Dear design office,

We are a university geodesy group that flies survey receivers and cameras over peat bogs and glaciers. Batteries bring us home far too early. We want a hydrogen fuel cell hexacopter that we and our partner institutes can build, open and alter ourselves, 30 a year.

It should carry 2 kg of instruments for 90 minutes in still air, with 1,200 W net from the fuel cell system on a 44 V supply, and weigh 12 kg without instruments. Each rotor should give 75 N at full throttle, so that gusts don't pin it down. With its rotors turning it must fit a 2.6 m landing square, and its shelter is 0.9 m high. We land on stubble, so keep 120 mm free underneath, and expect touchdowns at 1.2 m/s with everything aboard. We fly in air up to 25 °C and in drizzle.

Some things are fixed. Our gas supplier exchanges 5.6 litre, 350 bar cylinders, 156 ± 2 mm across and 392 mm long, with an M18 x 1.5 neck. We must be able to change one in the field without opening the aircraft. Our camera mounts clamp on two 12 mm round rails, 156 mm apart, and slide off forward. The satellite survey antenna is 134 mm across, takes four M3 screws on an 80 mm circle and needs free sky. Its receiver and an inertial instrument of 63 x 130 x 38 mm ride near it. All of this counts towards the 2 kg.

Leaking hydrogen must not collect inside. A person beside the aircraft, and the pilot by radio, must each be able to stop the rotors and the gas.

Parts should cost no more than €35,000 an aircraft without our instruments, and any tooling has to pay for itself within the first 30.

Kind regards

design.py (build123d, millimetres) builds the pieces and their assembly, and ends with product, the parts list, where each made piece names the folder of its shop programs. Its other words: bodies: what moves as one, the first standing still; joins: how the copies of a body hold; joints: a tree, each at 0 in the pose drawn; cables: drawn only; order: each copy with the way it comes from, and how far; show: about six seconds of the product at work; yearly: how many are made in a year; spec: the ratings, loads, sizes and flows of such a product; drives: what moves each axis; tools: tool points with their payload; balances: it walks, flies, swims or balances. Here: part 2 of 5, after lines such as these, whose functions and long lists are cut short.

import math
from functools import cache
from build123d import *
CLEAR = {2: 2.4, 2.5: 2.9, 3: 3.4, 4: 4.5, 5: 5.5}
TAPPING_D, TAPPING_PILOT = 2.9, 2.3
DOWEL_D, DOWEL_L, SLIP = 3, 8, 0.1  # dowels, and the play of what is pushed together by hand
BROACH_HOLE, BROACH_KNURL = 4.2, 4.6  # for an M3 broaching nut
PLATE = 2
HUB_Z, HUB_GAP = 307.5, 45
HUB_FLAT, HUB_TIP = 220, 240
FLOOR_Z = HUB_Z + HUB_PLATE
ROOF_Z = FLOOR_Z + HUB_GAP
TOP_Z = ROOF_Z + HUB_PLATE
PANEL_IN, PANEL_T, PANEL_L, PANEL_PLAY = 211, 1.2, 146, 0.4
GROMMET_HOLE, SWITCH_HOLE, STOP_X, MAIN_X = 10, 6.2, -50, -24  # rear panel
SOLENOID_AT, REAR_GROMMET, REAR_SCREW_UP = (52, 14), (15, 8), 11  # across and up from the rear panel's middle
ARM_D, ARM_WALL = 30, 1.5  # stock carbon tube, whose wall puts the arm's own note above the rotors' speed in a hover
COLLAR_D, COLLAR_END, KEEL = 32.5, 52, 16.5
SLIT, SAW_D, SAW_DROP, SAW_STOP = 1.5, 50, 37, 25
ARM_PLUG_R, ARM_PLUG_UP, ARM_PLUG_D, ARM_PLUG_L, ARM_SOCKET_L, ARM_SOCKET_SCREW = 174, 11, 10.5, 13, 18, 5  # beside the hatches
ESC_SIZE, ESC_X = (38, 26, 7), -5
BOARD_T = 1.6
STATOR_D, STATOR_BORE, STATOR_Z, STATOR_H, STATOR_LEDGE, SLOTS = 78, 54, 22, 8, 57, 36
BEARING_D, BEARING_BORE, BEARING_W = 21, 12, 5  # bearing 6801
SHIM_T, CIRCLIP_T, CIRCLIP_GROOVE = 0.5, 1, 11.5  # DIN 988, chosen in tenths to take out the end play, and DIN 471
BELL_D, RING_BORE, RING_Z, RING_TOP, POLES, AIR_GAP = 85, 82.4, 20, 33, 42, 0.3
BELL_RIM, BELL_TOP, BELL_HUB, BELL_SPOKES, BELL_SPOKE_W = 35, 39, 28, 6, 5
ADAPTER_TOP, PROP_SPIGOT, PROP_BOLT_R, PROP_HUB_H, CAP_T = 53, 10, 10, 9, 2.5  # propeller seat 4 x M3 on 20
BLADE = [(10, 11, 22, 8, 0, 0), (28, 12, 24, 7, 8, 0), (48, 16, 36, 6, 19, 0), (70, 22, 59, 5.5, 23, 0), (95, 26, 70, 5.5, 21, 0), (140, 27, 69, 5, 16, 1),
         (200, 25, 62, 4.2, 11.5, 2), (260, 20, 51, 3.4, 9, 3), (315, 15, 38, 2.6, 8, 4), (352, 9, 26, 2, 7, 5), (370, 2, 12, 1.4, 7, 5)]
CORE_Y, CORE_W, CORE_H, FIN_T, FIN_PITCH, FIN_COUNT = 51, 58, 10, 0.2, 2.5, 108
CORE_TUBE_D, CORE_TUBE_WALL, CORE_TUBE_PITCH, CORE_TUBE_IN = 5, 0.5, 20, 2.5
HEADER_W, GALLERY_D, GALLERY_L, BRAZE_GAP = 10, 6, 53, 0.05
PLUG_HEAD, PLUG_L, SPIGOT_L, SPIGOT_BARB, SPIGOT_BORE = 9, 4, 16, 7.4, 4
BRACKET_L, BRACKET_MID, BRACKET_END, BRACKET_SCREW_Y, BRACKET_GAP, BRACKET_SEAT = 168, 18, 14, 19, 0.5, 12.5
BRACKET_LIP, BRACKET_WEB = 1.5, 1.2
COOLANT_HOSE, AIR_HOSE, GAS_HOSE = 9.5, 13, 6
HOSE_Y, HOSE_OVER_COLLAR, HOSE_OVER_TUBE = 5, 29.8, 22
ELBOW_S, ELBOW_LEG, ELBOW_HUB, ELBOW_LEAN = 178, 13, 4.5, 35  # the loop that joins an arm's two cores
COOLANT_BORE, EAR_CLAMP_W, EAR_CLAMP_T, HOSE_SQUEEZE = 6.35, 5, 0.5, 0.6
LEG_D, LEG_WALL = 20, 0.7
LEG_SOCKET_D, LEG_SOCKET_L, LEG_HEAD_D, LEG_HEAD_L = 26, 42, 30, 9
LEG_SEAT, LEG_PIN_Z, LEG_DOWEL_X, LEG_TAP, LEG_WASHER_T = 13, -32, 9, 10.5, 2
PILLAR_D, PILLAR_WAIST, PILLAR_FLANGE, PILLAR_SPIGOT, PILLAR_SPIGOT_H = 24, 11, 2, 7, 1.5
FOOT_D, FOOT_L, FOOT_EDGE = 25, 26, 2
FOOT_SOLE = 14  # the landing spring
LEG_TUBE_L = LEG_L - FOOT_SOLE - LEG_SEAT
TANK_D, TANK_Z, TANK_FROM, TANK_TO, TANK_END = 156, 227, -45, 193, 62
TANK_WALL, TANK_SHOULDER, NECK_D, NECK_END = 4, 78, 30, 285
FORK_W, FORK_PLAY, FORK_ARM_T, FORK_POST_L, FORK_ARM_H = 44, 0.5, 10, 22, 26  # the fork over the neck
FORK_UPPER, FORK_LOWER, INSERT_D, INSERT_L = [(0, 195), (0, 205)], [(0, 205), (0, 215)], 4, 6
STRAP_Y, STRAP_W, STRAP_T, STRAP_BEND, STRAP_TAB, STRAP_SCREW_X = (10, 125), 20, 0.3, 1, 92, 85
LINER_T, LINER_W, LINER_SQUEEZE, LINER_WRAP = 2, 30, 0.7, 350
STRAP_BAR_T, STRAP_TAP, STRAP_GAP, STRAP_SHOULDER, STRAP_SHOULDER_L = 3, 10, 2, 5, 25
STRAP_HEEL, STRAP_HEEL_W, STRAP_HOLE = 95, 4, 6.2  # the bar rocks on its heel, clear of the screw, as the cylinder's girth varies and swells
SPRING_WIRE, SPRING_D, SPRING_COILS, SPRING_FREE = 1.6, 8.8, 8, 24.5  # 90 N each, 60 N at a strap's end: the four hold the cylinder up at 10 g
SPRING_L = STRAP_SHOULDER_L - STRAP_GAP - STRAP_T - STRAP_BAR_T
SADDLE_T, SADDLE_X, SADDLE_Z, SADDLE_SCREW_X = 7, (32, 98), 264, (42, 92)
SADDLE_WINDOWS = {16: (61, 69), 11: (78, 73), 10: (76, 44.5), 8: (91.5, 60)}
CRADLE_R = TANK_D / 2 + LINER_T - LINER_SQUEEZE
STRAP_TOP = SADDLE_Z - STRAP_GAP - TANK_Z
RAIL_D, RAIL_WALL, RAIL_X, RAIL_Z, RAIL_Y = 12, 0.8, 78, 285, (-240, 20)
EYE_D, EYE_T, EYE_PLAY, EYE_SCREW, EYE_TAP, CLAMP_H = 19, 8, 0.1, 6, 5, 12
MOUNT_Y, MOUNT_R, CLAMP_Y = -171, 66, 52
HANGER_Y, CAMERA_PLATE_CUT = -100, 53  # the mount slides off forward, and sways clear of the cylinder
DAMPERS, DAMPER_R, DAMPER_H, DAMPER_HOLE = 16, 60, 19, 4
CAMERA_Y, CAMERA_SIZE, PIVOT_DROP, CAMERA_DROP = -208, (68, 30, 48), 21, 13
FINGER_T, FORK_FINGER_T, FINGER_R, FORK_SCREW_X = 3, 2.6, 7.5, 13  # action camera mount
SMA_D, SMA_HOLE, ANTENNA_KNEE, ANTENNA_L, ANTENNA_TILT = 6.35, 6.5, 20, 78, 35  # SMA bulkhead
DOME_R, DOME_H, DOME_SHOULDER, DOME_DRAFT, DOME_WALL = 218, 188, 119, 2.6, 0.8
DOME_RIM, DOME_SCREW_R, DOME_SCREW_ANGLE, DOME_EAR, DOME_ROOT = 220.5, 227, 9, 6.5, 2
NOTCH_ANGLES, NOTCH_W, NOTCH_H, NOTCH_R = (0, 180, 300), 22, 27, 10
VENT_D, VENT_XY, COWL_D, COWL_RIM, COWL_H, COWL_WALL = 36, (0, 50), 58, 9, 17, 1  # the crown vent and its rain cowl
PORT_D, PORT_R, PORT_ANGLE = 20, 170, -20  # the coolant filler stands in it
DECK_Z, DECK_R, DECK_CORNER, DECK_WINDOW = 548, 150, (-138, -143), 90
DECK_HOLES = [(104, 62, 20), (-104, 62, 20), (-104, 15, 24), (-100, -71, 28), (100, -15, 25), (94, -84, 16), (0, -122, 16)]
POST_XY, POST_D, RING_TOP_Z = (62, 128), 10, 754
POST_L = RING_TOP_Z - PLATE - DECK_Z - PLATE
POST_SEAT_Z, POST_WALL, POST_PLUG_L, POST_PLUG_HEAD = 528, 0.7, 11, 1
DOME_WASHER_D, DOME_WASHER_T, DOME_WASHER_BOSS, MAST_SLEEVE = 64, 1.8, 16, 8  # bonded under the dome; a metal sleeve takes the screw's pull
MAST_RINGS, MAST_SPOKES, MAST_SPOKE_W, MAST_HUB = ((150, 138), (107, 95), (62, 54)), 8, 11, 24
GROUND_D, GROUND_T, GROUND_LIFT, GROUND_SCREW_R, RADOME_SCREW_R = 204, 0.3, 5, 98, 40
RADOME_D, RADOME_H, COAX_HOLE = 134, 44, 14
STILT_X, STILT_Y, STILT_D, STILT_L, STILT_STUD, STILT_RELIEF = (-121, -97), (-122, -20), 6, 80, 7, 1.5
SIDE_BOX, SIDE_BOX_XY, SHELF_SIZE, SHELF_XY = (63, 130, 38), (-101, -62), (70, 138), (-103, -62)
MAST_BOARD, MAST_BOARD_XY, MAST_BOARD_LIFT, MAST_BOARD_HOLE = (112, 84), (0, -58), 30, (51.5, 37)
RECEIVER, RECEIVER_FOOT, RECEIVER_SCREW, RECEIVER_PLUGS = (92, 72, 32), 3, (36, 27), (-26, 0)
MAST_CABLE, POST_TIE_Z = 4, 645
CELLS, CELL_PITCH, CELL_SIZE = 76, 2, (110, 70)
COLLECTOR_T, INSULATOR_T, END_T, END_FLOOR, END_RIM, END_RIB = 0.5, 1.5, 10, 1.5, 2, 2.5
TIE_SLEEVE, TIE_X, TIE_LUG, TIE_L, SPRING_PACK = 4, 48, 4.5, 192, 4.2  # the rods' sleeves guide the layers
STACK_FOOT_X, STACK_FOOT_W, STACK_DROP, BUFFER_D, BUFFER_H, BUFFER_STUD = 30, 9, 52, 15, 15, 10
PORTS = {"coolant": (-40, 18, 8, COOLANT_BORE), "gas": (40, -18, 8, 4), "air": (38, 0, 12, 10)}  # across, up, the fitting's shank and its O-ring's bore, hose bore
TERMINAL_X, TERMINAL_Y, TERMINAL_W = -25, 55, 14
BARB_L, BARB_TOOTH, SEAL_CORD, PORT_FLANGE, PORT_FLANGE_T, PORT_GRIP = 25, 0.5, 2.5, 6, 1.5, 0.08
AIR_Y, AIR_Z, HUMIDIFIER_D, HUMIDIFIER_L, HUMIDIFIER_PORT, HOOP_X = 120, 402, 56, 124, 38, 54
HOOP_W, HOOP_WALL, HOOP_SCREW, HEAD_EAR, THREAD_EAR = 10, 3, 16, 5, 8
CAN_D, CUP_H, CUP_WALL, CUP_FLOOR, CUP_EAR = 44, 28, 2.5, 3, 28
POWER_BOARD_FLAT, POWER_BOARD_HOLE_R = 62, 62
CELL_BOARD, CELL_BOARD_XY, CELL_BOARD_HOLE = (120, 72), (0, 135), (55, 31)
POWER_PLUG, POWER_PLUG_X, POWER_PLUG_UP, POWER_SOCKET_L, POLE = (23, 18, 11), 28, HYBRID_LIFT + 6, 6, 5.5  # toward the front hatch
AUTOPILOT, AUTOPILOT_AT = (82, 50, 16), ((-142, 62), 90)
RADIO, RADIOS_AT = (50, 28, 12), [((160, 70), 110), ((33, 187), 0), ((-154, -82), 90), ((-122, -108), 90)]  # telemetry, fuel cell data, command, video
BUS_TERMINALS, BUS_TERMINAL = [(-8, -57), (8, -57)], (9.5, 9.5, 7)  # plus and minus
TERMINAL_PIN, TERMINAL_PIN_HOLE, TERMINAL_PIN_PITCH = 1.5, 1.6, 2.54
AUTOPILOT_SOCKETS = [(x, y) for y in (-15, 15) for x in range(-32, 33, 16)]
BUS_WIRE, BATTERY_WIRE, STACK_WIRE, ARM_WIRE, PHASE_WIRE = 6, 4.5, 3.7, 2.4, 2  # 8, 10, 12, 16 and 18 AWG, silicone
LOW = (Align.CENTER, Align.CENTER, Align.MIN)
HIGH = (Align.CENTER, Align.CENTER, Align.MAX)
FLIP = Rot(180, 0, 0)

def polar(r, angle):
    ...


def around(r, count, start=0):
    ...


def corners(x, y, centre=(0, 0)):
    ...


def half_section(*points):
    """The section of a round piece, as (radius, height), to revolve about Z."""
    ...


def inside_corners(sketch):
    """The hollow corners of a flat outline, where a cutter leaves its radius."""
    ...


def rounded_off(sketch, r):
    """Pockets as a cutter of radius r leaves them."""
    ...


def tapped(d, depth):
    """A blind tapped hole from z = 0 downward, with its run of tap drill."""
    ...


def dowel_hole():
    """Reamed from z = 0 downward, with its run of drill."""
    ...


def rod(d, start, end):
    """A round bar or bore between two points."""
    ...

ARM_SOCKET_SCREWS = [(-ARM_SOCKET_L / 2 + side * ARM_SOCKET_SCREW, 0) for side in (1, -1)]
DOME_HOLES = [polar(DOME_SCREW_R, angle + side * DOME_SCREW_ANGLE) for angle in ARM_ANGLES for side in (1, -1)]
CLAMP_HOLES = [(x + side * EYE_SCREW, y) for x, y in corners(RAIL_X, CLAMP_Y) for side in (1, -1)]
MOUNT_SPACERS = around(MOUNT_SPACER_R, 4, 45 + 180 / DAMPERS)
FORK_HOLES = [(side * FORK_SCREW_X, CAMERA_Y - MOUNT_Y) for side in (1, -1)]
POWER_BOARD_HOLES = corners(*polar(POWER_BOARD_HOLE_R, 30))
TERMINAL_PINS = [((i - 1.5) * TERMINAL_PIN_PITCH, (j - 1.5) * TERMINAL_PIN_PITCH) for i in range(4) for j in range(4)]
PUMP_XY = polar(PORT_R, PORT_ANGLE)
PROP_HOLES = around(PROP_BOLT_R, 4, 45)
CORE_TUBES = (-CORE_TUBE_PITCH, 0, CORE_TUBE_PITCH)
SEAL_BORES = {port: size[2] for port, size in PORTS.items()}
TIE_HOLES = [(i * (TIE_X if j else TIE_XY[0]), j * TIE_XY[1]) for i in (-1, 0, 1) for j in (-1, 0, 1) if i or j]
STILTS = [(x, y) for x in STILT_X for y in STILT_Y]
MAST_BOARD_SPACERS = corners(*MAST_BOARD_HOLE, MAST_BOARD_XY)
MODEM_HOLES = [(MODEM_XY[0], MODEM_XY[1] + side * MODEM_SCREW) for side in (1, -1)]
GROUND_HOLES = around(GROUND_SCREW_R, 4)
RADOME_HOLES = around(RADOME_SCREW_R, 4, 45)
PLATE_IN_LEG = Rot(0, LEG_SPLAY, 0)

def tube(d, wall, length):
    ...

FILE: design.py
def make_header_plug():
    r = (GALLERY_D - BRAZE_GAP) / 2
    with BuildPart() as plug:
        revolve(half_section((0, 2), (PLUG_HEAD / 2 - 0.5, 2), (PLUG_HEAD / 2, 1.5), (PLUG_HEAD / 2, 0), (r, 0), (r, 0.4 - PLUG_L), (r - 0.4, -PLUG_L), (0, -PLUG_L)), Axis.Z)
    return plug.part


def make_hose_spigot():
    """For hose of 6.35 bore."""
    with BuildPart() as spigot:
        revolve(half_section((SPIGOT_BORE / 2, -CORE_TUBE_IN), (CORE_TUBE_D / 2, -CORE_TUBE_IN), (CORE_TUBE_D / 2, 0), (PLUG_HEAD / 2, 0), (PLUG_HEAD / 2, 2), (3.2, 2),
                             (3.2, SPIGOT_L - 5), (SPIGOT_BARB / 2, SPIGOT_L - 5), (SPIGOT_BARB / 2, SPIGOT_L - 4), (2.8, SPIGOT_L), (SPIGOT_BORE / 2, SPIGOT_L)), Axis.Z)
    return spigot.part


def make_radiator_bracket():
    """One half; two of them squeeze the arm and both headers."""
    flat = CORE_Y - CORE_W / 2 + 2
    with BuildPart() as bracket:
        with BuildSketch(Plane.YZ) as side:
            Polygon((BRACKET_L / 2, BRACKET_GAP), (BRACKET_L / 2, BRACKET_END), (flat, BRACKET_MID), (-flat, BRACKET_MID), (-BRACKET_L / 2, BRACKET_END),
                    (-BRACKET_L / 2, BRACKET_GAP), align=None)
            fillet(side.vertices().group_by(Axis.Y)[1], 4)
            Circle(ARM_D / 2, mode=Mode.SUBTRACT)
        extrude(amount=HEADER_W / 2 + BRACKET_LIP, both=True)
        for side in (1, -1):
            with Locations((0, side * (CORE_Y + 1))):  # the header's seat, between two lips
                Box(HEADER_W + 0.2, CORE_W + 2.4, HEADER_W, mode=Mode.SUBTRACT)
                Box(2 * HEADER_W, CORE_W, CORE_TUBE_D + 1, mode=Mode.SUBTRACT)
            add(rod(PLUG_HEAD + 0.6, (-HEADER_W, side * (CORE_Y + CORE_TUBES[0]), 0), (HEADER_W, side * (CORE_Y + CORE_TUBES[0]), 0)), mode=Mode.SUBTRACT)
            with Locations((0, side * (CORE_Y + 2), HEADER_W / 2 + BRACKET_WEB)):  # hollow between its flanks
                Box(HEADER_W + 2 * (BRACKET_LIP - BRACKET_WEB), CORE_W - 4, BRACKET_MID, align=LOW, mode=Mode.SUBTRACT)
        with BuildSketch(Plane.XY.offset(BRACKET_SEAT)):
            with Locations((0, BRACKET_SCREW_Y), (0, -BRACKET_SCREW_Y)):
                RegularPolygon(2.9, 6, major_radius=False)
        extrude(amount=BRACKET_MID, mode=Mode.SUBTRACT)
        with Locations((0, BRACKET_SCREW_Y), (0, -BRACKET_SCREW_Y)):
            Hole(CLEAR[3] / 2)
    return bracket.part


# ---------------------------------------------------------------- legs, cylinder cradle, rails, camera mount


def make_leg_socket():
    r, bore = LEG_SOCKET_D / 2, LEG_D / 2 + 0.05
    with BuildPart() as socket:
        revolve(half_section((0, LEG_HEAD_L), (LEG_HEAD_D / 2, LEG_HEAD_L), (LEG_HEAD_D / 2, -LEG_HEAD_L), (r, -LEG_HEAD_L - 2), (r, 1 - LEG_SOCKET_L), (r - 1, -LEG_SOCKET_L),
                             (bore + 0.5, -LEG_SOCKET_L), (bore, 0.5 - LEG_SOCKET_L), (bore, -LEG_SEAT), (0, -LEG_SEAT)), Axis.Z)
        with Locations(PLATE_IN_LEG):
            Box(60, 60, 30, align=LOW, mode=Mode.SUBTRACT)
            add(tapped(5, LEG_TAP), mode=Mode.SUBTRACT)
            with Locations((LEG_DOWEL_X, 0)):
                add(dowel_hole(), mode=Mode.SUBTRACT)
        add(rod(3, (0, -LEG_HEAD_D, LEG_PIN_Z), (0, LEG_HEAD_D, LEG_PIN_Z)), mode=Mode.SUBTRACT)
    return socket.part


def make_leg_pillar():
    """Stands between the plates on the leg's bolt, so that both take the leg's moment; its spigots locate them."""
    with BuildPart() as pillar:
        Cylinder(PILLAR_WAIST / 2, HUB_GAP, align=LOW)
        with Locations((0, 0, 0), (0, 0, HUB_GAP - PILLAR_FLANGE)):
            Cylinder(PILLAR_D / 2, PILLAR_FLANGE, align=LOW)
        with Locations((0, 0, HUB_GAP / 2)):
            Cylinder(PILLAR_SPIGOT / 2, HUB_GAP + 2 * PILLAR_SPIGOT_H)
        ends = pillar.edges().group_by(Axis.Z)
        chamfer(ends[0] + ends[-1], 0.3)
        Hole(CLEAR[5] / 2)
    return pillar.part


def make_leg_tube():
    with BuildPart() as leg:
        add(tube(LEG_D, LEG_WALL, LEG_TUBE_L))
        add(rod(3.1, (0, -LEG_D, -LEG_PIN_Z - LEG_SEAT), (0, LEG_D, -LEG_PIN_Z - LEG_SEAT)), mode=Mode.SUBTRACT)
    return leg.part


def make_saddle():
    """Drawn flat, with the cylinder's axis at the origin."""
    top, low = HUB_Z - TANK_Z, SADDLE_Z - TANK_Z
    with BuildPart() as saddle:
        with BuildSketch() as side:
            with Locations((SADDLE_X[0], low)):
                Rectangle(SADDLE_X[1] - SADDLE_X[0], top - low, align=Align.MIN)
            Circle(CRADLE_R, mode=Mode.SUBTRACT)
            fillet(side.vertices(), 1.5)
            with Locations((RAIL_X, RAIL_Z - TANK_Z)):
                Circle((RAIL_D + EYE_PLAY) / 2, mode=Mode.SUBTRACT)
            for d, centre in SADDLE_WINDOWS.items():
                with Locations(centre):
                    Circle(d / 2, mode=Mode.SUBTRACT)
        extrude(amount=SADDLE_T / 2, both=True)
        with Locations(*[Pos(x, top) * Rot(-90, 0, 0) for x in SADDLE_SCREW_X]):
            add(tapped(3, 7), mode=Mode.SUBTRACT)
        with Locations(Pos(STRAP_SCREW_X, low) * Rot(90, 0, 0)):
            add(tapped(4, STRAP_TAP), mode=Mode.SUBTRACT)
    return saddle.part


def make_neck_fork():
    """Screwed between the plates; it reaches over the neck, between the shoulder and the regulator, and stops the cylinder both ways. The cylinder's axis is y."""
    low, high, back, r = FLOOR_Z - TANK_Z, ROOF_Z - TANK_Z, NECK_END - FORK_PLAY, NECK_D / 2 + FORK_PLAY
    shoulder, front, edge = TANK_TO + TANK_SHOULDER * math.sqrt(1 - (NECK_D / TANK_D) ** 2) + FORK_PLAY, PANEL_IN - FORK_POST_L, HUB_FLAT + 1
    with BuildPart() as fork:
        with BuildSketch(Plane.YZ) as side:
            Polygon((front, low), (edge, low), (edge, 0), (back, 0), (back, low / 2), (edge + FORK_ARM_H, low + FORK_ARM_H), (PANEL_IN, low + FORK_ARM_H), (PANEL_IN, high), (front, high), align=None)
            fillet([v for v in side.vertices() if v.X > edge + 1 and v.Y > 1], FORK_ARM_H)
            with Locations((TANK_TO, 0)):
                Circle(TANK_SHOULDER + 3, mode=Mode.SUBTRACT)
            with Locations((edge + 16, low + 4), (edge + 34, low - 14)):
                Circle(8, mode=Mode.SUBTRACT)
        extrude(amount=FORK_ARM_T / 2, both=True)
        with BuildSketch(Plane.XZ.offset(-back)):
            Circle(FORK_W / 2)
            with Locations((0, -r / 2)):
                Rectangle(FORK_W, FORK_W, align=(Align.CENTER, Align.MAX), mode=Mode.SUBTRACT)
        extrude(amount=back - shoulder)
        with BuildSketch(Plane.XZ.offset(-back)):  # open downward, with a lead-in
            Circle(r)
            Polygon((r, 0), (-r, 0), (-r - 2, -r), (r + 2, -r), align=None)
        extrude(amount=back - shoulder, mode=Mode.SUBTRACT)
        with Locations(*[Pos(x, y, high) for x, y in FORK_UPPER], *[Pos(x, y, low) * FLIP for x, y in FORK_LOWER]):
            Hole(INSERT_D / 2, INSERT_L + 1)
        screw_z = low + HUB_GAP / 2 + REAR_SCREW_UP
        add(rod(TAPPING_PILOT, (0, PANEL_IN, screw_z), (0, PANEL_IN - 10, screw_z)), mode=Mode.SUBTRACT)
    return fork.part


def make_cylinder_strap():
    """About the cylinder's axis, z, and open toward +y."""
    top = STRAP_TOP
    with BuildPart() as strap:
        with BuildSketch() as side:
            Circle(CRADLE_R + STRAP_T)
            Rectangle(2 * (CRADLE_R + STRAP_T), top, align=(Align.CENTER, Align.MIN))
            with Locations((0, top)):
                Rectangle(2 * STRAP_TAB, STRAP_T, align=(Align.CENTER, Align.MAX))
            Circle(CRADLE_R, mode=Mode.SUBTRACT)
            Rectangle(2 * CRADLE_R, 2 * CRADLE_R, align=(Align.CENTER, Align.MIN), mode=Mode.SUBTRACT)
            for x, y, r in ((CRADLE_R + STRAP_T, top - STRAP_T, STRAP_BEND), (CRADLE_R, top, STRAP_BEND + STRAP_T)):
                fillet([v for v in side.vertices() if math.dist((abs(v.X), v.Y), (x, y)) < 0.01], r)
        extrude(amount=STRAP_W / 2, both=True)
        for x in (STRAP_SCREW_X, -STRAP_SCREW_X):
            add(rod(STRAP_HOLE, (x, 0, 0), (x, 2 * top, 0)), mode=Mode.SUBTRACT)
    return strap.part


def make_strap_bar():
    """A lever: its heel bears on the saddle, its nose fills the bend of a strap's tab, and the spring lifts it between them. The screw runs along y."""
    heel, height = STRAP_HEEL - STRAP_SCREW_X, STRAP_BAR_T + STRAP_T + STRAP_GAP
    with BuildPart() as bar:
        with BuildSketch() as side:
            with Locations((CRADLE_R + STRAP_T - STRAP_SCREW_X, 0)):
                Rectangle(STRAP_HEEL - CRADLE_R - STRAP_T, STRAP_BAR_T, align=Align.MIN)
            with Locations((heel, 0)):
                Rectangle(STRAP_HEEL_W, height, align=(Align.CENTER, Align.MIN))
            fillet(side.vertices().group_by(Axis.X)[0].sort_by(Axis.Y)[-1], STRAP_BEND)
            fillet(side.vertices().group_by(Axis.X)[-1].sort_by(Axis.Y)[-1], STRAP_HEEL_W / 2)
        extrude(amount=STRAP_W / 2, both=True)
        add(rod(STRAP_HOLE, (0, 0, 0), (0, STRAP_BAR_T, 0)), mode=Mode.SUBTRACT)
    return bar.part


def make_strap_spring():
    with BuildPart() as spring:
        add(tube(SPRING_D, SPRING_WIRE, SPRING_L))
    return spring.part


def make_strap_liner():
    """A self-adhesive strip of EPDM sponge round the cylinder, its ends at +y."""
    r = TANK_D / 2
    with BuildPart() as liner:
        revolve(Rot(0, 0, 270 - LINER_WRAP / 2) * half_section((r, -LINER_W / 2), (r + LINER_T, -LINER_W / 2), (r + LINER_T, LINER_W / 2), (r, LINER_W / 2)), Axis.Z, LINER_WRAP)
    return liner.part


def make_rail():
    with BuildPart() as rail:
        add(tube(RAIL_D, RAIL_WALL, RAIL_Y[1] - RAIL_Y[0]))
    return rail.part


def rail_eye(height):
    """An eye about the rail, z, with two tapped holes in its flat top and a set screw underneath."""
    with BuildPart() as eye:
        with BuildSketch():
            Circle(EYE_D / 2)
            Rectangle(EYE_D, height, align=(Align.CENTER, Align.MIN))
            Circle((RAIL_D + EYE_PLAY) / 2, mode=Mode.SUBTRACT)
        extrude(amount=EYE_T / 2, both=True)
        with Locations(*[Pos(side * EYE_SCREW, height) * Rot(-90, 0, 0) for side in (1, -1)]):
            add(tapped(3, EYE_TAP), mode=Mode.SUBTRACT)
        add(rod(3, (0, 0, 0), (0, -EYE_D, 0)), mode=Mode.SUBTRACT)
    return eye.part


def make_rail_hanger():
    return rail_eye(HUB_Z - RAIL_Z)


def make_rail_clamp():
    return rail_eye(CLAMP_H)


def make_camera_carrier():
    with BuildPart() as carrier:
        with BuildSketch() as flat:
            Circle(MOUNT_R)
            with Locations((0, CLAMP_Y), (0, -CLAMP_Y)):
                RectangleRounded(2 * RAIL_X + EYE_D + 3, 16, 4)
            fillet(inside_corners(flat), 2)
            Circle(MOUNT_R - 20, mode=Mode.SUBTRACT)
            for d, points in ((DAMPER_HOLE, around(DAMPER_R, DAMPERS)), (CLEAR[3], CLAMP_HOLES)):
                with Locations(*points):
                    Circle(d / 2, mode=Mode.SUBTRACT)
        extrude(amount=PLATE)
    return carrier.part


def make_damper_ring():
    with BuildPart() as ring:
        with BuildSketch():
            Circle(MOUNT_R)
            Circle(MOUNT_R - 16, mode=Mode.SUBTRACT)
            for d, points in ((DAMPER_HOLE, around(DAMPER_R, DAMPERS)), (CLEAR[3], MOUNT_SPACERS)):
                with Locations(*points):
                    Circle(d / 2, mode=Mode.SUBTRACT)
        extrude(amount=PLATE)
    return ring.part


def make_camera_plate():
    with BuildPart() as plate:
        with BuildSketch():
            Circle(MOUNT_R)
            with Locations((0, CAMERA_PLATE_CUT)):
                Rectangle(2 * MOUNT_R, MOUNT_R, align=(Align.CENTER, Align.MIN), mode=Mode.SUBTRACT)
            with Locations(*[polar(32, angle) for angle in (-10, 56, 124, 190)]):
                Circle(15, mode=Mode.SUBTRACT)
            with Locations(*MOUNT_SPACERS, *FORK_HOLES):
                Circle(CLEAR[3] / 2, mode=Mode.SUBTRACT)
        extrude(amount=PLATE)
    return plate.part


def fingers(places, thick, length):
    """Action camera fingers about the x axis, reaching up by length."""
    with BuildPart() as comb:
        with BuildSketch(*[Plane.YZ.offset(x) for x in places]):
            Circle(FINGER_R)
            Rectangle(2 * FINGER_R, length, align=(Align.CENTER, Align.MIN))
            Circle(5.2 / 2, mode=Mode.SUBTRACT)
        extrude(amount=thick / 2, both=True)
    return comb.part


def make_camera_fork():
    with BuildPart() as fork:
        with BuildSketch(Plane.XY.offset(PIVOT_DROP)):
            RectangleRounded(2 * FORK_SCREW_X + 10, 18, 4)
        extrude(amount=-9)
        add(fingers((-2 * FINGER_T, 0, 2 * FINGER_T), FORK_FINGER_T, PIVOT_DROP - 1))
        with Locations((FORK_SCREW_X, 0), (-FORK_SCREW_X, 0)):
            Hole(TAPPING_PILOT / 2)
    return fork.part


# ---------------------------------------------------------------- dome and mast


@cache
def dome_body(inset):
    """The dome's outside, or with inset its inside; z = 0 is the upper plate."""
    r = DOME_R - inset
    with BuildPart() as body:
        with BuildSketch(Plane.XZ) as section:
            Polygon((0, 0), (r, 0), (r - (DOME_H - inset) * math.tan(math.radians(DOME_DRAFT)), DOME_H - inset), (0, DOME_H - inset), align=None)
            fillet(section.vertices().group_by(Axis.Y)[-1].sort_by(Axis.X)[-1], DOME_SHOULDER - inset)
        revolve(axis=Axis.Z)
    return body.part


def dome_flange():
    with BuildSketch() as flange:
        Circle(DOME_RIM)
        with Locations(*[Location(xy, math.degrees(math.atan2(xy[1], xy[0]))) for xy in DOME_HOLES]):
            Circle(DOME_EAR)
            Rectangle(12, 2 * DOME_EAR, align=(Align.MAX, Align.CENTER))
        fillet(inside_corners(flange), 3.2)
    return flange.sketch


def make_dome():
    with BuildPart() as dome:
        add(dome_body(0))
        extrude(dome_flange(), amount=DOME_WALL, dir=(0, 0, 1))
        fillet([edge for edge in dome.edges().filter_by(GeomType.CIRCLE) if DOME_R - 1 < edge.radius < DOME_R], DOME_ROOT)
        add(dome_body(DOME_WALL), mode=Mode.SUBTRACT)
        with BuildSketch(*[Plane.YZ.rotated((0, 0, angle)) for angle in NOTCH_ANGLES]):  # hoses and intake air
            RectangleRounded(NOTCH_W, 2 * NOTCH_H, NOTCH_R)
        extrude(amount=HUB_TIP, mode=Mode.SUBTRACT)
        for d, points in ((CLEAR[3], DOME_HOLES), (MAST_SLEEVE + 2 * SLIP, corners(*POST_XY)), (VENT_D, [VENT_XY]), (PORT_D, [PUMP_XY])):
            with Locations(*points):
                Hole(d / 2)
    return dome.part


def make_vent_cowl():
    """Lets hydrogen out of the crown and keeps rain out: a rim that stands up round the vent, and a cap on four posts."""
    r, roof = VENT_D / 2 - SLIP, COWL_H - COWL_WALL
    with BuildPart() as cowl:
        revolve(half_section((r - COWL_WALL, -2), (r, -2), (r, 0), (r + 5, 0), (r + 5, COWL_WALL), (r, COWL_WALL), (r, COWL_RIM), (r - COWL_WALL, COWL_RIM)), Axis.Z)
        with BuildSketch(Plane.XY.offset(COWL_WALL)):
            with PolarLocations(r, 4):
                Circle(1.5)
        extrude(amount=roof - COWL_WALL)
        revolve(half_section((0, roof), (r + 2, roof), (COWL_D / 2 - COWL_WALL, COWL_RIM - 2), (COWL_D / 2, COWL_RIM - 1), (r + 2.5, COWL_H), (0, COWL_H)), Axis.Z)
    return cowl.part


DOME_AT_POST = (-math.hypot(*POST_XY), 0, TOP_Z)  # under a mast post, the dome's axis lies toward -x


def make_mast_foot():
    with BuildPart() as foot:
        with Locations((0, 0, POST_SEAT_Z)):
            Cylinder((POST_D + 1) / 2, DECK_Z - POST_SEAT_Z, align=LOW)
        with Locations(DOME_AT_POST):
            add(dome_body(0), mode=Mode.SUBTRACT)
        with Locations((0, 0, DECK_Z)):
            Hole(MAST_SLEEVE / 2 + SLIP)
    return foot.part


def make_dome_washer():
    """A doubler that spreads a post's load into the dome."""
    with BuildPart() as washer:
        with Locations((0, 0, DECK_Z)):
            Cylinder(DOME_WASHER_D / 2, DOME_WASHER_D, align=HIGH)
        with Locations(DOME_AT_POST):
            add(dome_body(DOME_WALL + DOME_WASHER_T), mode=Mode.SUBTRACT)
        with Locations((0, 0, POST_SEAT_Z)):
            Cylinder(DOME_WASHER_BOSS / 2, DECK_Z - POST_SEAT_Z, align=LOW)
        with Locations(DOME_AT_POST):
            add(dome_body(DOME_WALL), mode=Mode.INTERSECT)
        with Locations((0, 0, DECK_Z)):
            Hole(MAST_SLEEVE / 2 + SLIP)
    return washer.part

def make_deck():
    with BuildPart() as deck:
        with BuildSketch() as flat:
            Circle(DECK_R)
            with Locations(DECK_CORNER):
                RectangleRounded(-DECK_CORNER[0], -DECK_CORNER[1], 3, align=Align.MIN)
            fillet(inside_corners(flat), 5)
            with Locations((0, DECK_WINDOW * 0.6)):  # hydrogen from the crown vent escapes here
                Circle(DECK_WINDOW * 0.7, mode=Mode.SUBTRACT)
            for x, y, r in DECK_HOLES:
                with Locations((x, y)):
                    Circle(r, mode=Mode.SUBTRACT)
            with Locations((0, MAST_BOARD_XY[1] - 5)):
                RectangleRounded(DECK_WINDOW - 10, DECK_WINDOW - 20, 10, mode=Mode.SUBTRACT)
            for d, points in ((CLEAR[4], corners(*POST_XY)), (CLEAR[3], STILTS + MAST_BOARD_SPACERS + MODEM_HOLES)):
                with Locations(*points):
                    Circle(d / 2, mode=Mode.SUBTRACT)
        extrude(amount=PLATE)
    return deck.part


def make_mast_post():
    with BuildPart() as post:
        add(tube(POST_D, POST_WALL, POST_L - 2 * POST_PLUG_HEAD))
    return post.part


def make_post_plug():
    """Bonded into each end of a post, and tapped M4 right through."""
    r = POST_D / 2 - POST_WALL - 0.05
    with BuildPart() as plug:
        revolve(half_section((4 / 2, 0), (POST_D / 2, 0), (POST_D / 2, POST_PLUG_HEAD), (r, POST_PLUG_HEAD), (r, POST_PLUG_L - 0.5), (r - 0.5, POST_PLUG_L), (4 / 2, POST_PLUG_L)), Axis.Z)
    return plug.part


def make_mast_ring():
    with BuildSketch() as windows:
        Circle(MAST_RINGS[0][1])
        for outer, inner in MAST_RINGS[1:]:
            Circle(outer, mode=Mode.SUBTRACT)
            Circle(inner)
        Circle(MAST_HUB, mode=Mode.SUBTRACT)
        with PolarLocations(0, MAST_SPOKES):
            Rectangle(MAST_RINGS[0][0], MAST_SPOKE_W, align=(Align.MIN, Align.CENTER), mode=Mode.SUBTRACT)
    with BuildPart() as ring:
        with BuildSketch():
            Circle(MAST_RINGS[0][0])
            add(rounded_off(windows.sketch, 3), mode=Mode.SUBTRACT)
            for d, points in ((CLEAR[4], corners(*POST_XY)), (CLEAR[3], GROUND_HOLES + RADOME_HOLES), (COAX_HOLE, [(0, 0)])):
                with Locations(*points):
                    Circle(d / 2, mode=Mode.SUBTRACT)
        extrude(amount=PLATE)
    return ring.part


def make_ground_plane():
    with BuildPart() as plane:
        with BuildSketch():
            Circle(GROUND_D / 2)
            for d, points in ((CLEAR[3], GROUND_HOLES + RADOME_HOLES), (COAX_HOLE, [(0, 0)])):
                with Locations(*points):
                    Circle(d / 2, mode=Mode.SUBTRACT)
        extrude(amount=GROUND_T)
    return plane.part


def make_stilt():
    r, top = STILT_D / 2, STILT_L + STILT_STUD
    with BuildPart() as stilt:
        revolve(half_section((0, 0), (r, 0), (r, STILT_L), (1.15, STILT_L), (1.15, STILT_L + STILT_RELIEF), (1.5, STILT_L + STILT_RELIEF), (1.5, top - 0.4), (1.1, top),
                             (0, top)), Axis.Z)
        with Locations(FLIP):
            add(tapped(3, 7), mode=Mode.SUBTRACT)
    return stilt.part


def make_shelf():
    with BuildPart() as shelf:
        with BuildSketch():
            with Locations(SHELF_XY):
                RectangleRounded(*SHELF_SIZE, 2)
            with Locations((SHELF_XY[0], sum(STILT_Y) / 2)):
                RectangleRounded(SHELF_SIZE[0] - 22, STILT_Y[1] - STILT_Y[0] - 16, 6, mode=Mode.SUBTRACT)
            with Locations(*STILTS):
                Circle(CLEAR[3] / 2, mode=Mode.SUBTRACT)
        extrude(amount=PLATE)
    return shelf.part


def circuit_board(outline, holes):
    with BuildPart() as board:
        extrude(outline, amount=BOARD_T, dir=(0, 0, 1))
        with Locations(*holes):
            Hole(3.2 / 2)
    return board.part


def make_mast_board():
    return circuit_board(RectangleRounded(*MAST_BOARD, 3), corners(*MAST_BOARD_HOLE) + corners(*RECEIVER_SCREW))


def make_distribution_board():
    outline = RegularPolygon(POWER_BOARD_FLAT, 6, major_radius=False, rotation=30)
    with BuildPart() as board:
        add(circuit_board(outline, POWER_BOARD_HOLES))
        with Locations(*BUS_TERMINALS), Locations(*TERMINAL_PINS):
            Hole(TERMINAL_PIN_HOLE / 2)
    return board.part


def make_fuel_cell_board():
    return circuit_board(RectangleRounded(*CELL_BOARD, 3), corners(*CELL_BOARD_HOLE))


# ---------------------------------------------------------------- fuel cell


def end_outline():
    with BuildSketch() as outline:
        Rectangle(CELL_SIZE[0] + 2 * END_RIM, CELL_SIZE[1] + 2 * END_RIM)
        with Locations(*TIE_HOLES):
            Circle(TIE_LUG)
    return outline.sketch


def make_end_plate():
    """Its inner face is z = 0; star ribs run to the eight tie rods. The plastic fittings' flanges lie flush in that face, so that the metal stays dry."""
    r = 3.2
    with BuildSketch() as middles:  # of the pockets, one corner radius inside their walls
        Rectangle(CELL_SIZE[0] - 2 * r, CELL_SIZE[1] - 2 * r)
        for x, y in TIE_HOLES[:4]:
            Rectangle(3 * CELL_SIZE[0], END_RIB + 2 * r, rotation=math.degrees(math.atan2(y, x)), mode=Mode.SUBTRACT)
        with Locations(*TIE_HOLES):
            Circle(TIE_LUG + r, mode=Mode.SUBTRACT)
        for x, y, shank, _ in PORTS.values():
            with Locations((x, y)):
                Circle((shank + PORT_FLANGE) / 2 + END_RIM + r, mode=Mode.SUBTRACT)
    pockets = Sketch([offset(face, r) for face in middles.faces() if face.area > r * r])
    with BuildPart() as plate:
        with BuildSketch() as flat:
            add(end_outline())
            with Locations((STACK_FOOT_X, 0), (-STACK_FOOT_X, 0)):
                Rectangle(STACK_FOOT_W, STACK_DROP, align=(Align.CENTER, Align.MAX))
            fillet(inside_corners(flat), r)
        extrude(amount=END_T)
        extrude(Pos(0, 0, END_FLOOR) * pockets, amount=END_T, dir=(0, 0, 1), mode=Mode.SUBTRACT)
        with Locations(*TIE_HOLES):
            Hole(CLEAR[3] / 2)
        for x, y, shank, _ in PORTS.values():
            with Locations(Pos(x, y) * FLIP):
                CounterBoreHole(shank / 2, (shank + PORT_FLANGE) / 2 + SLIP, PORT_FLANGE_T)
        with Locations(*[Pos(side * STACK_FOOT_X, -STACK_DROP, END_T / 2) * Rot(90, 0, 0) for side in (1, -1)]):
            add(tapped(4, BUFFER_STUD + 1.5), mode=Mode.SUBTRACT)
    return plate.part


def glands():
    """Collector and insulator together are the gland of each port's O-ring, which seals the fitting's flange straight to the cell pack."""
    with BuildSketch() as holes:
        for port, bore in SEAL_BORES.items():
            with Locations(PORTS[port][:2]):
                Circle(bore / 2 + SEAL_CORD)
    return holes.sketch


def make_insulator():
    """It stands out round the collector, for creepage, and lies on the rods' sleeves."""
    with BuildPart() as insulator:
        with BuildSketch() as flat:
            add(end_outline())
            fillet(inside_corners(flat), 2)
            add(glands(), mode=Mode.SUBTRACT)
            with Locations(*TIE_HOLES):
                Circle((TIE_SLEEVE + SLIP) / 2, mode=Mode.SUBTRACT)
        extrude(amount=INSULATOR_T)
    return insulator.part


def make_collector():
    with BuildPart() as collector:
        with BuildSketch():
            RectangleRounded(*CELL_SIZE, 2)
            add(glands(), mode=Mode.SUBTRACT)
            with Locations((TERMINAL_X, TERMINAL_Y)):
                Circle(TERMINAL_W / 2)
                Rectangle(TERMINAL_W, TERMINAL_Y - CELL_SIZE[1] / 2 + 1, align=(Align.CENTER, Align.MAX))
                Circle(CLEAR[4] / 2, mode=Mode.SUBTRACT)
        extrude(amount=COLLECTOR_T)
    return collector.part


def clamp_ears(bore, z, width):
    """The two ears of a slit ring about z, at +y, with a pilot for a tapping screw along x."""
    screw_y = bore / 2 + 7
    with BuildPart() as ears:
        with Locations((-THREAD_EAR, bore / 2, z)):
            Box(HEAD_EAR + THREAD_EAR, 11.5, width, align=(Align.MIN, Align.MIN, Align.CENTER))
        add(rod(TAPPING_PILOT, (-THREAD_EAR, screw_y, z), (0, screw_y, z)), mode=Mode.SUBTRACT)
        add(rod(CLEAR[3], (0, screw_y, z), (HEAD_EAR, screw_y, z)), mode=Mode.SUBTRACT)
    return ears.part


def make_cup():
    """Holds the pump in a slit collar."""
    with BuildPart() as cup:
        Cylinder(CAN_D / 2 + CUP_WALL, CUP_H, align=LOW)
        with BuildSketch():
            SlotCenterToCenter(2 * CUP_EAR, 8)
        extrude(amount=10)
        add(clamp_ears(CAN_D, CUP_H - 5, 10))
        revolve(half_section((0, 0), (CAN_D / 2 - 6, 0), (CAN_D / 2 - 6, CUP_FLOOR), (CAN_D / 2, CUP_FLOOR), (CAN_D / 2, CUP_H - 0.6), (CAN_D / 2 + 0.6, CUP_H), (0, CUP_H)),
                Axis.Z, mode=Mode.SUBTRACT)
        with Locations((0, 0, CUP_H - 14)):
            Box(SLIT, CAN_D, CUP_H, align=(Align.CENTER, Align.MIN, Align.MIN), mode=Mode.SUBTRACT)
            Box(2 * CAN_D, CAN_D, SLIT, align=(Align.CENTER, Align.MIN, Align.MIN), mode=Mode.SUBTRACT)
        with Locations((CUP_EAR, 0), (-CUP_EAR, 0)):
            Hole(TAPPING_PILOT / 2)
    return cup.part


def make_humidifier_hoop():
    """About the humidifier's axis, z; the foot lies toward -y."""
    drop = AIR_Z - TOP_Z
    with BuildPart() as hoop:
        with BuildSketch():
            Circle(HUMIDIFIER_D / 2 + HOOP_WALL)
            Rectangle(2 * HOOP_SCREW + 9, drop, align=(Align.CENTER, Align.MAX))
            with Locations((0, 4 - drop)):
                RectangleRounded(2 * HOOP_SCREW - 10, 9, 3, align=(Align.CENTER, Align.MIN), mode=Mode.SUBTRACT)
        extrude(amount=HOOP_W / 2, both=True)
        add(clamp_ears(HUMIDIFIER_D, 0, HOOP_W))
        Hole(HUMIDIFIER_D / 2)
        Box(SLIT, HUMIDIFIER_D, HOOP_W, align=(Align.CENTER, Align.MIN, Align.CENTER), mode=Mode.SUBTRACT)
        for x in (HOOP_SCREW, -HOOP_SCREW):
            add(rod(TAPPING_PILOT, (x, -drop, 0), (x, 10 - drop, 0)), mode=Mode.SUBTRACT)
    return hoop.part


# ---------------------------------------------------------------- standard parts

CAP_HEAD = {3: (5.5, 3, 2.5), 4: (7, 4, 3), 5: (8.5, 5, 4)}  # ISO 4762: across, high, key
BUTTON_HEAD = {2: (4, 1.6, 1.3), 2.5: (4.7, 1.4, 1.5), TAPPING_D: (5.6, 2.4, 2), 3: (5.7, 1.65, 2), 4: (7.6, 2.2, 2.5), 5: (9.5, 2.75, 3)}  # ISO 7380 and pan heads
LOCK_NUT = {3: (5.5, 2.4, 4), 4: (7, 3.2, 5), 5: (8, 4.7, 6.2)}  # ISO 10511: across flats, metal, over all


def headed_screw(d, length, head, top):
    across, high, key = head
    with BuildPart() as screw:
        revolve(half_section((0, -length), (d / 2, -length), (d / 2, 0), (across / 2, 0), (across / 2, high * top[1]), (across / 2 * top[0], high), (0, high)), Axis.Z)
        with BuildSketch(Plane.XY.offset(high)):
            RegularPolygon(key / 2, 6, major_radius=False)
        extrude(amount=-0.6 * high, mode=Mode.SUBTRACT)
    return screw.part


@cache
def make_cap_screw(d, length):
    return headed_screw(d, length, CAP_HEAD[d], (0.9, 0.9))


@cache
def make_button_screw(d, length):
    return headed_screw(d, length, BUTTON_HEAD[d], (0.55, 0.3))


def make_shoulder_screw():
    with BuildPart() as screw:
        add(headed_screw(STRAP_SHOULDER, STRAP_SHOULDER_L, (9, 4, 2.5), (0.9, 0.9)))
        Cylinder(4 / 2, STRAP_SHOULDER_L + 8, align=HIGH)
    return screw.part


def make_set_screw(d, length):
    with BuildPart() as screw:
        Cylinder(d / 2, length, align=HIGH)
        with BuildSketch():
            RegularPolygon(d / 4, 6, major_radius=False)
        extrude(amount=-0.4 * length, mode=Mode.SUBTRACT)
    return screw.part


def hexagon_nut(d, flats, metal, high):
    with BuildPart() as nut:
        with BuildSketch():
            RegularPolygon(flats / 2, 6, major_radius=False)
        extrude(amount=metal)
        Cylinder(flats / 2 - 0.2, high, align=LOW)
        Hole(d / 2)
    return nut.part


@cache
def make_lock_nut(d):
    return hexagon_nut(d, *LOCK_NUT[d])


def make_light_nut():
    return hexagon_nut(2, 4, 1.6, 1.6)


def make_antenna_nut():
    return hexagon_nut(SMA_D, 8, 2, 2)


def make_switch_nut():
    return hexagon_nut(6, 8, 2, 2)


def make_sleeve(bore, outside, length):
    """Washers, shims and round spacers."""
    return tube(outside, (outside - bore) / 2, length)


def make_pin(d, length):
    with BuildPart() as pin:
        Cylinder(d / 2, length, align=LOW)
        chamfer(pin.edges().filter_by(GeomType.CIRCLE), 0.3)
    return pin.part


def make_tie_rod():
    with BuildPart() as tie_rod:
        Cylinder(3 / 2, TIE_L, align=HIGH)
    return tie_rod.part


def make_broaching_nut():
    """The teeth of its shank cut their own grooves in the laminate."""
    with BuildPart() as nut:
        Cylinder(2.8, 1.5, align=LOW)
        with BuildSketch():
            Circle(BROACH_HOLE / 2)
            Polygon(*[polar((BROACH_HOLE - 0.2 if k % 2 else BROACH_KNURL) / 2, 15 * k) for k in range(24)], align=None)
        extrude(amount=-1.5)
        Hole(3 / 2)
    return nut.part


def make_insert():
    with BuildPart() as insert:
        Cylinder(INSERT_D / 2, INSERT_L, align=HIGH)
        Hole(3 / 2)
    return insert.part


def make_bearing_inner():
    return make_sleeve(BEARING_BORE, 14.9, BEARING_W)


def make_bearing_outer():
    """With its balls and shields."""
    r, land, shield = BEARING_D / 2, 9.25, 7.5
    with BuildPart() as ring:
        revolve(half_section((shield, 0.3), (land, 0.3), (land, 0), (r, 0), (r, BEARING_W), (land, BEARING_W), (land, BEARING_W - 0.3), (shield, BEARING_W - 0.3)), Axis.Z)
    return ring.part


def make_circlip():
    """DIN 471 12 x 1."""
    inner, back, lug, lug_w, gap, eye = CIRCLIP_GROOVE / 2, 1.8, 3.3, 3.4, 3.3, 1.7
    across = gap / 2 + lug_w / 2
    with BuildPart() as clip:
        with BuildSketch() as flat:
            with Locations((0, 0.2 * back)):
                Circle(inner + 0.8 * back)
            with Locations((-across, -0.6 * inner), (across, -0.6 * inner)):
                Rectangle(lug_w, inner + lug, align=(Align.CENTER, Align.MAX))
            Circle(inner + lug, mode=Mode.INTERSECT)
            Circle(inner, mode=Mode.SUBTRACT)
            Rectangle(gap, inner + 2 * lug, align=(Align.CENTER, Align.MAX), mode=Mode.SUBTRACT)
            fillet(flat.vertices(), 0.15 * back)
            down = math.sqrt((inner + lug - eye) ** 2 - across**2)
            with Locations((-across, -down), (across, -down)):
                Circle(eye / 2, mode=Mode.SUBTRACT)
        extrude(amount=CIRCLIP_T)
    return clip.part


def make_spring_pin(d, length):
    """ISO 8752."""
    wall = d / 5
    with BuildPart() as pin:
        Cylinder(d / 2, length, align=HIGH)
        chamfer(pin.edges().filter_by(GeomType.CIRCLE), wall, wall / 2)
        Cylinder(d / 2 - wall, length, align=HIGH, mode=Mode.SUBTRACT)
        Box(0.12 * d, d, length, align=(Align.CENTER, Align.MAX, Align.MAX), mode=Mode.SUBTRACT)
    return pin.part


def make_spring_pack():
    """Four opposed sets of two nested disc springs 8 x 3.2 x 0.5, as loaded."""
    step = SPRING_PACK / 4
    outer = [(4 if k % 2 == 0 else 3.5, k * step) for k in range(5)]
    with BuildPart() as pack:
        revolve(half_section((1.6, 0), *outer, (1.6, SPRING_PACK)), Axis.Z)
    return pack.part


def make_seal(port):
    with BuildPart() as seal:
        Torus((SEAL_BORES[port] + SEAL_CORD) / 2, SEAL_CORD / 2)
    return seal.part


def make_ear_clamp(hose, bore=None):
    """Closed on a hose of that diameter along z, with its ear toward +x."""
    r = (hose - HOSE_SQUEEZE) / 2
    inner = bore / 2 + BARB_TOOTH if bore else r
    with BuildPart() as clamp:
        with BuildSketch():
            Circle(r + EAR_CLAMP_T)
            with Locations((r + 1, 0)):
                RectangleRounded(3.5, 4, 1)
                RectangleRounded(3.5 - 2 * EAR_CLAMP_T, 4 - 2 * EAR_CLAMP_T, 0.5, mode=Mode.SUBTRACT)
            Circle(inner, mode=Mode.SUBTRACT)
        extrude(amount=EAR_CLAMP_W / 2, both=True)
    return clamp.part


def make_rail_plug():
    """Its ribs grip the bore of a rail, which runs along +z."""
    r = RAIL_D / 2 - RAIL_WALL
    ribs = [p for z in (2, 5, 8) for p in ((r - 0.5, z), (r + 0.1, z), (r + 0.1, z + 0.5), (r - 0.5, z + 1.5))]
    with BuildPart() as plug:
        revolve(half_section((0, -2), (RAIL_D / 2 - 1, -2), (RAIL_D / 2, -1), (RAIL_D / 2, 0), (r - 0.5, 0), *ribs, (r - 1.5, 9.5), (r - 1.5, 0), (0, 0)), Axis.Z)
    return plug.part


def make_buffer():
    with BuildPart() as buffer:
        Cylinder(BUFFER_D / 2, BUFFER_H, align=LOW)
        Cylinder(4 / 2, BUFFER_H + BUFFER_STUD, align=LOW)
        Cylinder(4 / 2, 5, align=LOW, mode=Mode.SUBTRACT)
    return buffer.part


def make_damper():
    """A silicone post whose heads pull through both plates."""
    neck, top = DAMPER_HOLE / 2, DAMPER_H + PLATE
    with BuildPart() as damper:
        revolve(half_section((0, -PLATE - 3), (1.6, -PLATE - 3), (2.7, -PLATE), (neck, -PLATE), (neck, 0), (3.5, 0), (3, DAMPER_H / 2), (3.5, DAMPER_H), (neck, DAMPER_H), (neck, top),
                             (2.7, top), (1.6, top + 3), (0, top + 3)), Axis.Z)
    return damper.part


def make_grommet(panel):
    with BuildPart() as grommet:
        revolve(half_section((3.5, -1.5), (6, -1.5), (6.5, 0), (GROMMET_HOLE / 2, 0), (GROMMET_HOLE / 2, panel), (6.5, panel), (6, panel + 1.5), (3.5, panel + 1.5)), Axis.Z)
    return grommet.part


def make_foot():
    with BuildPart() as foot:
        Cone(FOOT_D / 2, FOOT_D / 2 - 1, FOOT_L, align=LOW)
        fillet(foot.edges().sort_by(Axis.Z)[0], FOOT_EDGE)
        with Locations((0, 0, FOOT_SOLE)):
            Cylinder(LEG_D / 2 - 0.15, FOOT_L, align=LOW, mode=Mode.SUBTRACT)
    return foot.part


def cable_tie(bundle, head, tail):
    """Drawn round the sketch bundle; its head stands at (x, y, heading)."""
    with BuildPart() as tie:
        with BuildSketch():
            offset(bundle, 1.2)
            with Locations(Location(head[:2], head[2])):
                Rectangle(4.6, 6, align=(Align.MIN, Align.CENTER))
                Rectangle(4.6 + tail, 1.2, align=(Align.MIN, Align.CENTER))
            add(bundle, mode=Mode.SUBTRACT)
        extrude(amount=1.8, both=True)
    return tie.part


def hose_bundle(r, lift, keel):
    """The arm with two hoses on it."""
    hose = COOLANT_HOSE / 2 + 0.3
    with BuildSketch() as bundle:
        Circle(r)
        with Locations((0, lift)):
            SlotCenterToCenter(2 * HOSE_Y, 2 * hose)
        Polygon((r * 0.95, r * 0.3), (HOSE_Y + hose * 0.95, lift + hose * 0.3), (-HOSE_Y - hose * 0.95, lift + hose * 0.3), (-r * 0.95, r * 0.3), align=None)
        if keel:
            Polygon((-r * 0.8, -r * 0.6), (-8, -keel), (8, -keel), (r * 0.8, -r * 0.6), align=None)
    return bundle.sketch


def make_collar_tie():
    return cable_tie(hose_bundle(COLLAR_D / 2, HOSE_OVER_COLLAR, KEEL), (0, HOSE_OVER_COLLAR + COOLANT_HOSE / 2 + 0.3, 90), 1)


def make_hose_tie():
    return cable_tie(hose_bundle(ARM_D / 2, HOSE_OVER_TUBE, 0), (0, HOSE_OVER_TUBE + COOLANT_HOSE / 2 + 0.3, 90), 1)


def make_leg_tie():
    return cable_tie(Circle(LEG_D / 2), (LEG_D / 2, 0, 0), 16)


def make_post_tie():
    """Round a mast post and the cable beside it."""
    r = MAST_CABLE / 2 + 0.2
    with BuildSketch() as bundle:
        Circle(POST_D / 2)
        with Locations((POST_D / 2 + r, 0)):
            Circle(r)
        Polygon((1.6, -4.7), (POST_D / 2 + r + 0.8, 0.15 - r), (POST_D / 2 + r + 0.8, r - 0.15), (1.6, 4.7), align=None)
    return cable_tie(bundle.sketch, (0, -POST_D / 2, -90), 1)


def ring_terminal(hole, wire):
    """The cable leaves along +y."""
    barrel = wire + 2
    with BuildPart() as terminal:
        Cylinder(hole / 2 + 2.4, 1, align=LOW)
        Box(5, 9, 1, align=(Align.CENTER, Align.MIN, Align.MIN))
        add(rod(barrel, (0, 8, barrel / 2), (0, 18, barrel / 2)))
        add(rod(wire + 0.5, (0, 9, barrel / 2), (0, 18, barrel / 2)), mode=Mode.SUBTRACT)
        Hole(hole / 2)
    return terminal.part


def make_ring_terminal():
    return ring_terminal(4.3, STACK_WIRE)


def make_bus_lug():
    return ring_terminal(5.3, BUS_WIRE)


def make_bus_terminal():
    with BuildPart() as terminal:
        Box(*BUS_TERMINAL, align=LOW)
        Hole(5 / 2)
        with Locations(*TERMINAL_PINS):
            Cylinder(TERMINAL_PIN / 2, BOARD_T + 1, align=HIGH)
    return terminal.part


def make_power_plug():
    """Keyed by two cut corners; it goes in along +y, as far as y = 0."""
    with BuildPart() as plug:
        Box(*POWER_PLUG, align=(Align.CENTER, Align.MAX, Align.CENTER))
        chamfer(plug.edges().filter_by(Axis.Y).group_by(Axis.X)[0], 2.5)
        add(plug_nose())
    return plug.part


def plug_nose():
    with BuildPart() as nose:
        Box(POWER_PLUG[0] - 3, POWER_SOCKET_L + 2, POWER_PLUG[2] - 3, align=(Align.CENTER, Align.MIN, Align.CENTER))
        chamfer(nose.edges().filter_by(Axis.Y).group_by(Axis.X)[0], 2)
    return nose.part


def arm_plug_nose():
    """Keyed by a flat."""
    with BuildPart() as nose:
        with BuildSketch(Plane.YZ):
            Circle(ARM_PLUG_D / 2 - 1)
            with Locations((0, ARM_PLUG_D / 2 - 2)):
                Rectangle(ARM_PLUG_D, ARM_PLUG_D, align=(Align.CENTER, Align.MIN), mode=Mode.SUBTRACT)
        extrude(amount=-7)
    return nose.part


def make_arm_plug():
    with BuildPart() as plug:
        add(rod(ARM_PLUG_D, (0, 0, 0), (ARM_PLUG_L, 0, 0)))
        add(arm_plug_nose())
    return plug.part


def make_arm_socket():
    """On a foot, with its mouth at x = 0."""
    with BuildPart() as socket:
        Box(ARM_SOCKET_L, 7, ARM_PLUG_UP, align=(Align.MAX, Align.CENTER, Align.MIN))
        add(rod(ARM_PLUG_D + 1, (0, 0, ARM_PLUG_UP), (-ARM_SOCKET_L, 0, ARM_PLUG_UP)))
        with Locations((0, 0, ARM_PLUG_UP)):
            add(arm_plug_nose(), mode=Mode.SUBTRACT)
        with Locations(*ARM_SOCKET_SCREWS):
            Cylinder(3 / 2, 5.5, align=LOW, mode=Mode.SUBTRACT)
    return socket.part


def make_switch():
    with BuildPart() as switch:
        with Locations((0, 0, -PLATE)):
            Box(13, 8, 11, align=HIGH)
            Cylinder(3, PLATE + 5, align=LOW)
        with Locations(Pos(0, 0, 4) * Rot(0, 7, 0)):
            Cone(1.35, 1.6, 10.5, align=LOW)
        with Locations(*[(x, y, -PLATE - 11) for x, y in corners(4, 2)]):
            Box(2, 0.8, 5, align=HIGH)
    return switch.part


def barb(bore, length=16):
    """A hose tail along +z."""
    r, step = bore / 2, length * 0.25
    teeth = [p for k in (1, 2, 3) for p in ((r, k * step), (r + BARB_TOOTH, k * step))]
    with BuildPart() as tail:
        revolve(half_section((r - 1, -1), (r, -1), *teeth, (r - 0.1, length), (r - 1, length)), Axis.Z)
    return tail.part


def make_elbow():
    """Its hose tails point to -x and -z."""
    with BuildPart() as elbow:
        Box(2 * ELBOW_HUB, 2 * ELBOW_HUB, 2 * ELBOW_HUB)
        fillet(elbow.edges(), 1.5)
        with Locations(Rot(0, -90, 0), FLIP), Locations((0, 0, ELBOW_HUB)):
            add(barb(COOLANT_BORE, ELBOW_LEG - ELBOW_HUB))
        for end in ((-ELBOW_LEG, 0, 0), (0, 0, -ELBOW_LEG)):
            add(rod(COOLANT_BORE - 2, (0, 0, 0), end), mode=Mode.SUBTRACT)
    return elbow.part


def make_port_fitting(port):
    """It is pressed through the end plate from inside; z = 0 is the plate's outer face."""
    shank, bore = PORTS[port][2:]
    with BuildPart() as fitting:
        with Locations((0, 0, -END_T)):
            Cylinder((shank + PORT_FLANGE) / 2, PORT_FLANGE_T, align=LOW)
            Cylinder((shank + PORT_GRIP) / 2, END_T + 5, align=LOW)
        with Locations((0, 0, 5)):
            add(barb(bore, BARB_L - 5))
        Hole(bore / 2 - 1)
    return fitting.part


# ---------------------------------------------------------------- bought units


def make_stator():
    with BuildPart() as stator:
        with BuildSketch(Plane.XY.offset(STATOR_Z)):
            Circle(STATOR_BORE / 2 + 2.5)
            Circle(STATOR_BORE / 2, mode=Mode.SUBTRACT)
            with PolarLocations(STATOR_D / 2 - 0.05, SLOTS):
                Rectangle(10, 2.4, align=(Align.MAX, Align.CENTER))
                Rectangle(1, 5.2, align=(Align.MAX, Align.CENTER))
        extrude(amount=STATOR_H)
        with BuildSketch(Plane.XY.offset(STATOR_Z - 2)):
            with PolarLocations(STATOR_BORE / 2 + 3, SLOTS):  # the coils
                Rectangle(7.8, 4.8, align=(Align.MIN, Align.CENTER))
        extrude(amount=STATOR_H + 4)
    return stator.part


def make_magnet_ring():
    with BuildPart() as ring:
        with Locations((0, 0, RING_Z)):
            add(tube(BELL_D, (BELL_D - RING_BORE) / 2, RING_TOP - RING_Z))
        with BuildSketch(Plane.XY.offset(STATOR_Z - 0.5)):
            with PolarLocations(STATOR_D / 2 + AIR_GAP, POLES):
                Rectangle(2.3, 4.8, align=(Align.MIN, Align.CENTER))
        extrude(amount=STATOR_H + 1)
    return ring.part


def blade_section(r, lead, chord, thick, angle, rise):
    """An aerofoil across the blade at radius r; it moves toward +y."""
    camber = 0.035 * chord * min(angle / 10, 1)
    c, s = polar(1, angle)

    def point(f, side):
        half = 5 * thick * (0.2969 * math.sqrt(f) - 0.126 * f - 0.3516 * f**2 + 0.2843 * f**3 - 0.1015 * f**4) + 0.25 * f
        y, z = lead - f * chord, 4 * camber * f * (1 - f) + side * half
        return r, y * c - z * s, y * s + z * c + rise + PROP_HUB_H / 2

    steps = (0.03, 0.12, 0.3, 0.55, 0.8, 1)
    points = [point(f, 1) for f in steps[::-1]] + [point(0, 1)] + [point(f, -1) for f in steps]
    return Wire([Edge.make_spline([Vector(p) for p in points], parameters=list(range(len(points)))), Edge.make_line(points[-1], points[0])])


def make_propeller(clockwise=False):
    blade = Solid.make_loft([blade_section(*row) for row in BLADE])
    with BuildPart() as propeller:
        Cylinder(BELL_HUB / 2 + 2, PROP_HUB_H, align=LOW)
        with PolarLocations(0, 2):
            add(blade.mirror(Plane.XZ) if clockwise else blade)
        with Locations((0, 0, PROP_HUB_H), (0, 0, -5)):  # flat seats for the adapter and the cap
            Cylinder(BELL_HUB / 2 + 1, 5, align=LOW, mode=Mode.SUBTRACT)
        Hole(PROP_SPIGOT / 2)
        with Locations(*PROP_HOLES):
            Hole(3.1 / 2)
    return propeller.part


def case(size, corner=3, holes=(), lift=0):
    """An electronics case with a lid's seam, and M3 holes in its underside."""
    with BuildPart() as box:
        with BuildSketch(Plane.XY.offset(lift)):
            RectangleRounded(size[0], size[1], corner)
        extrude(amount=size[2])
        chamfer(box.edges().group_by(Axis.Z)[-1], min(1, corner / 2))
        with BuildSketch(Plane.XY.offset(lift + size[2] * 0.7)):
            Rectangle(size[0] + 1, size[1] + 1)
            RectangleRounded(size[0] - 1, size[1] - 1, corner, mode=Mode.SUBTRACT)
        extrude(amount=0.5, mode=Mode.SUBTRACT)
        if holes:
            with Locations(*holes):
                Cylinder(3.5, lift + 1, align=LOW)
                Cylinder(3 / 2, 7, align=LOW, mode=Mode.SUBTRACT)
    return box.part


def make_speed_controller():
    return case(ESC_SIZE, 1.5)


def make_autopilot():
    with BuildPart() as autopilot:
        add(case(AUTOPILOT, 6))
        with Locations((0, 0, AUTOPILOT[2])), Locations(*AUTOPILOT_SOCKETS):
            Box(11, 4.5, 8, mode=Mode.SUBTRACT)
    return autopilot.part


def make_radio():
    with BuildPart() as radio:
        add(case(RADIO))
        add(rod(SMA_D, (RADIO[0] / 2, 0, RADIO[2] / 2), (RADIO[0] / 2 + 8, 0, RADIO[2] / 2)))
    return radio.part


def make_stop_receiver():
    """Its antenna is inside: the laminate round it lets radio through."""
    return case(RADIO)
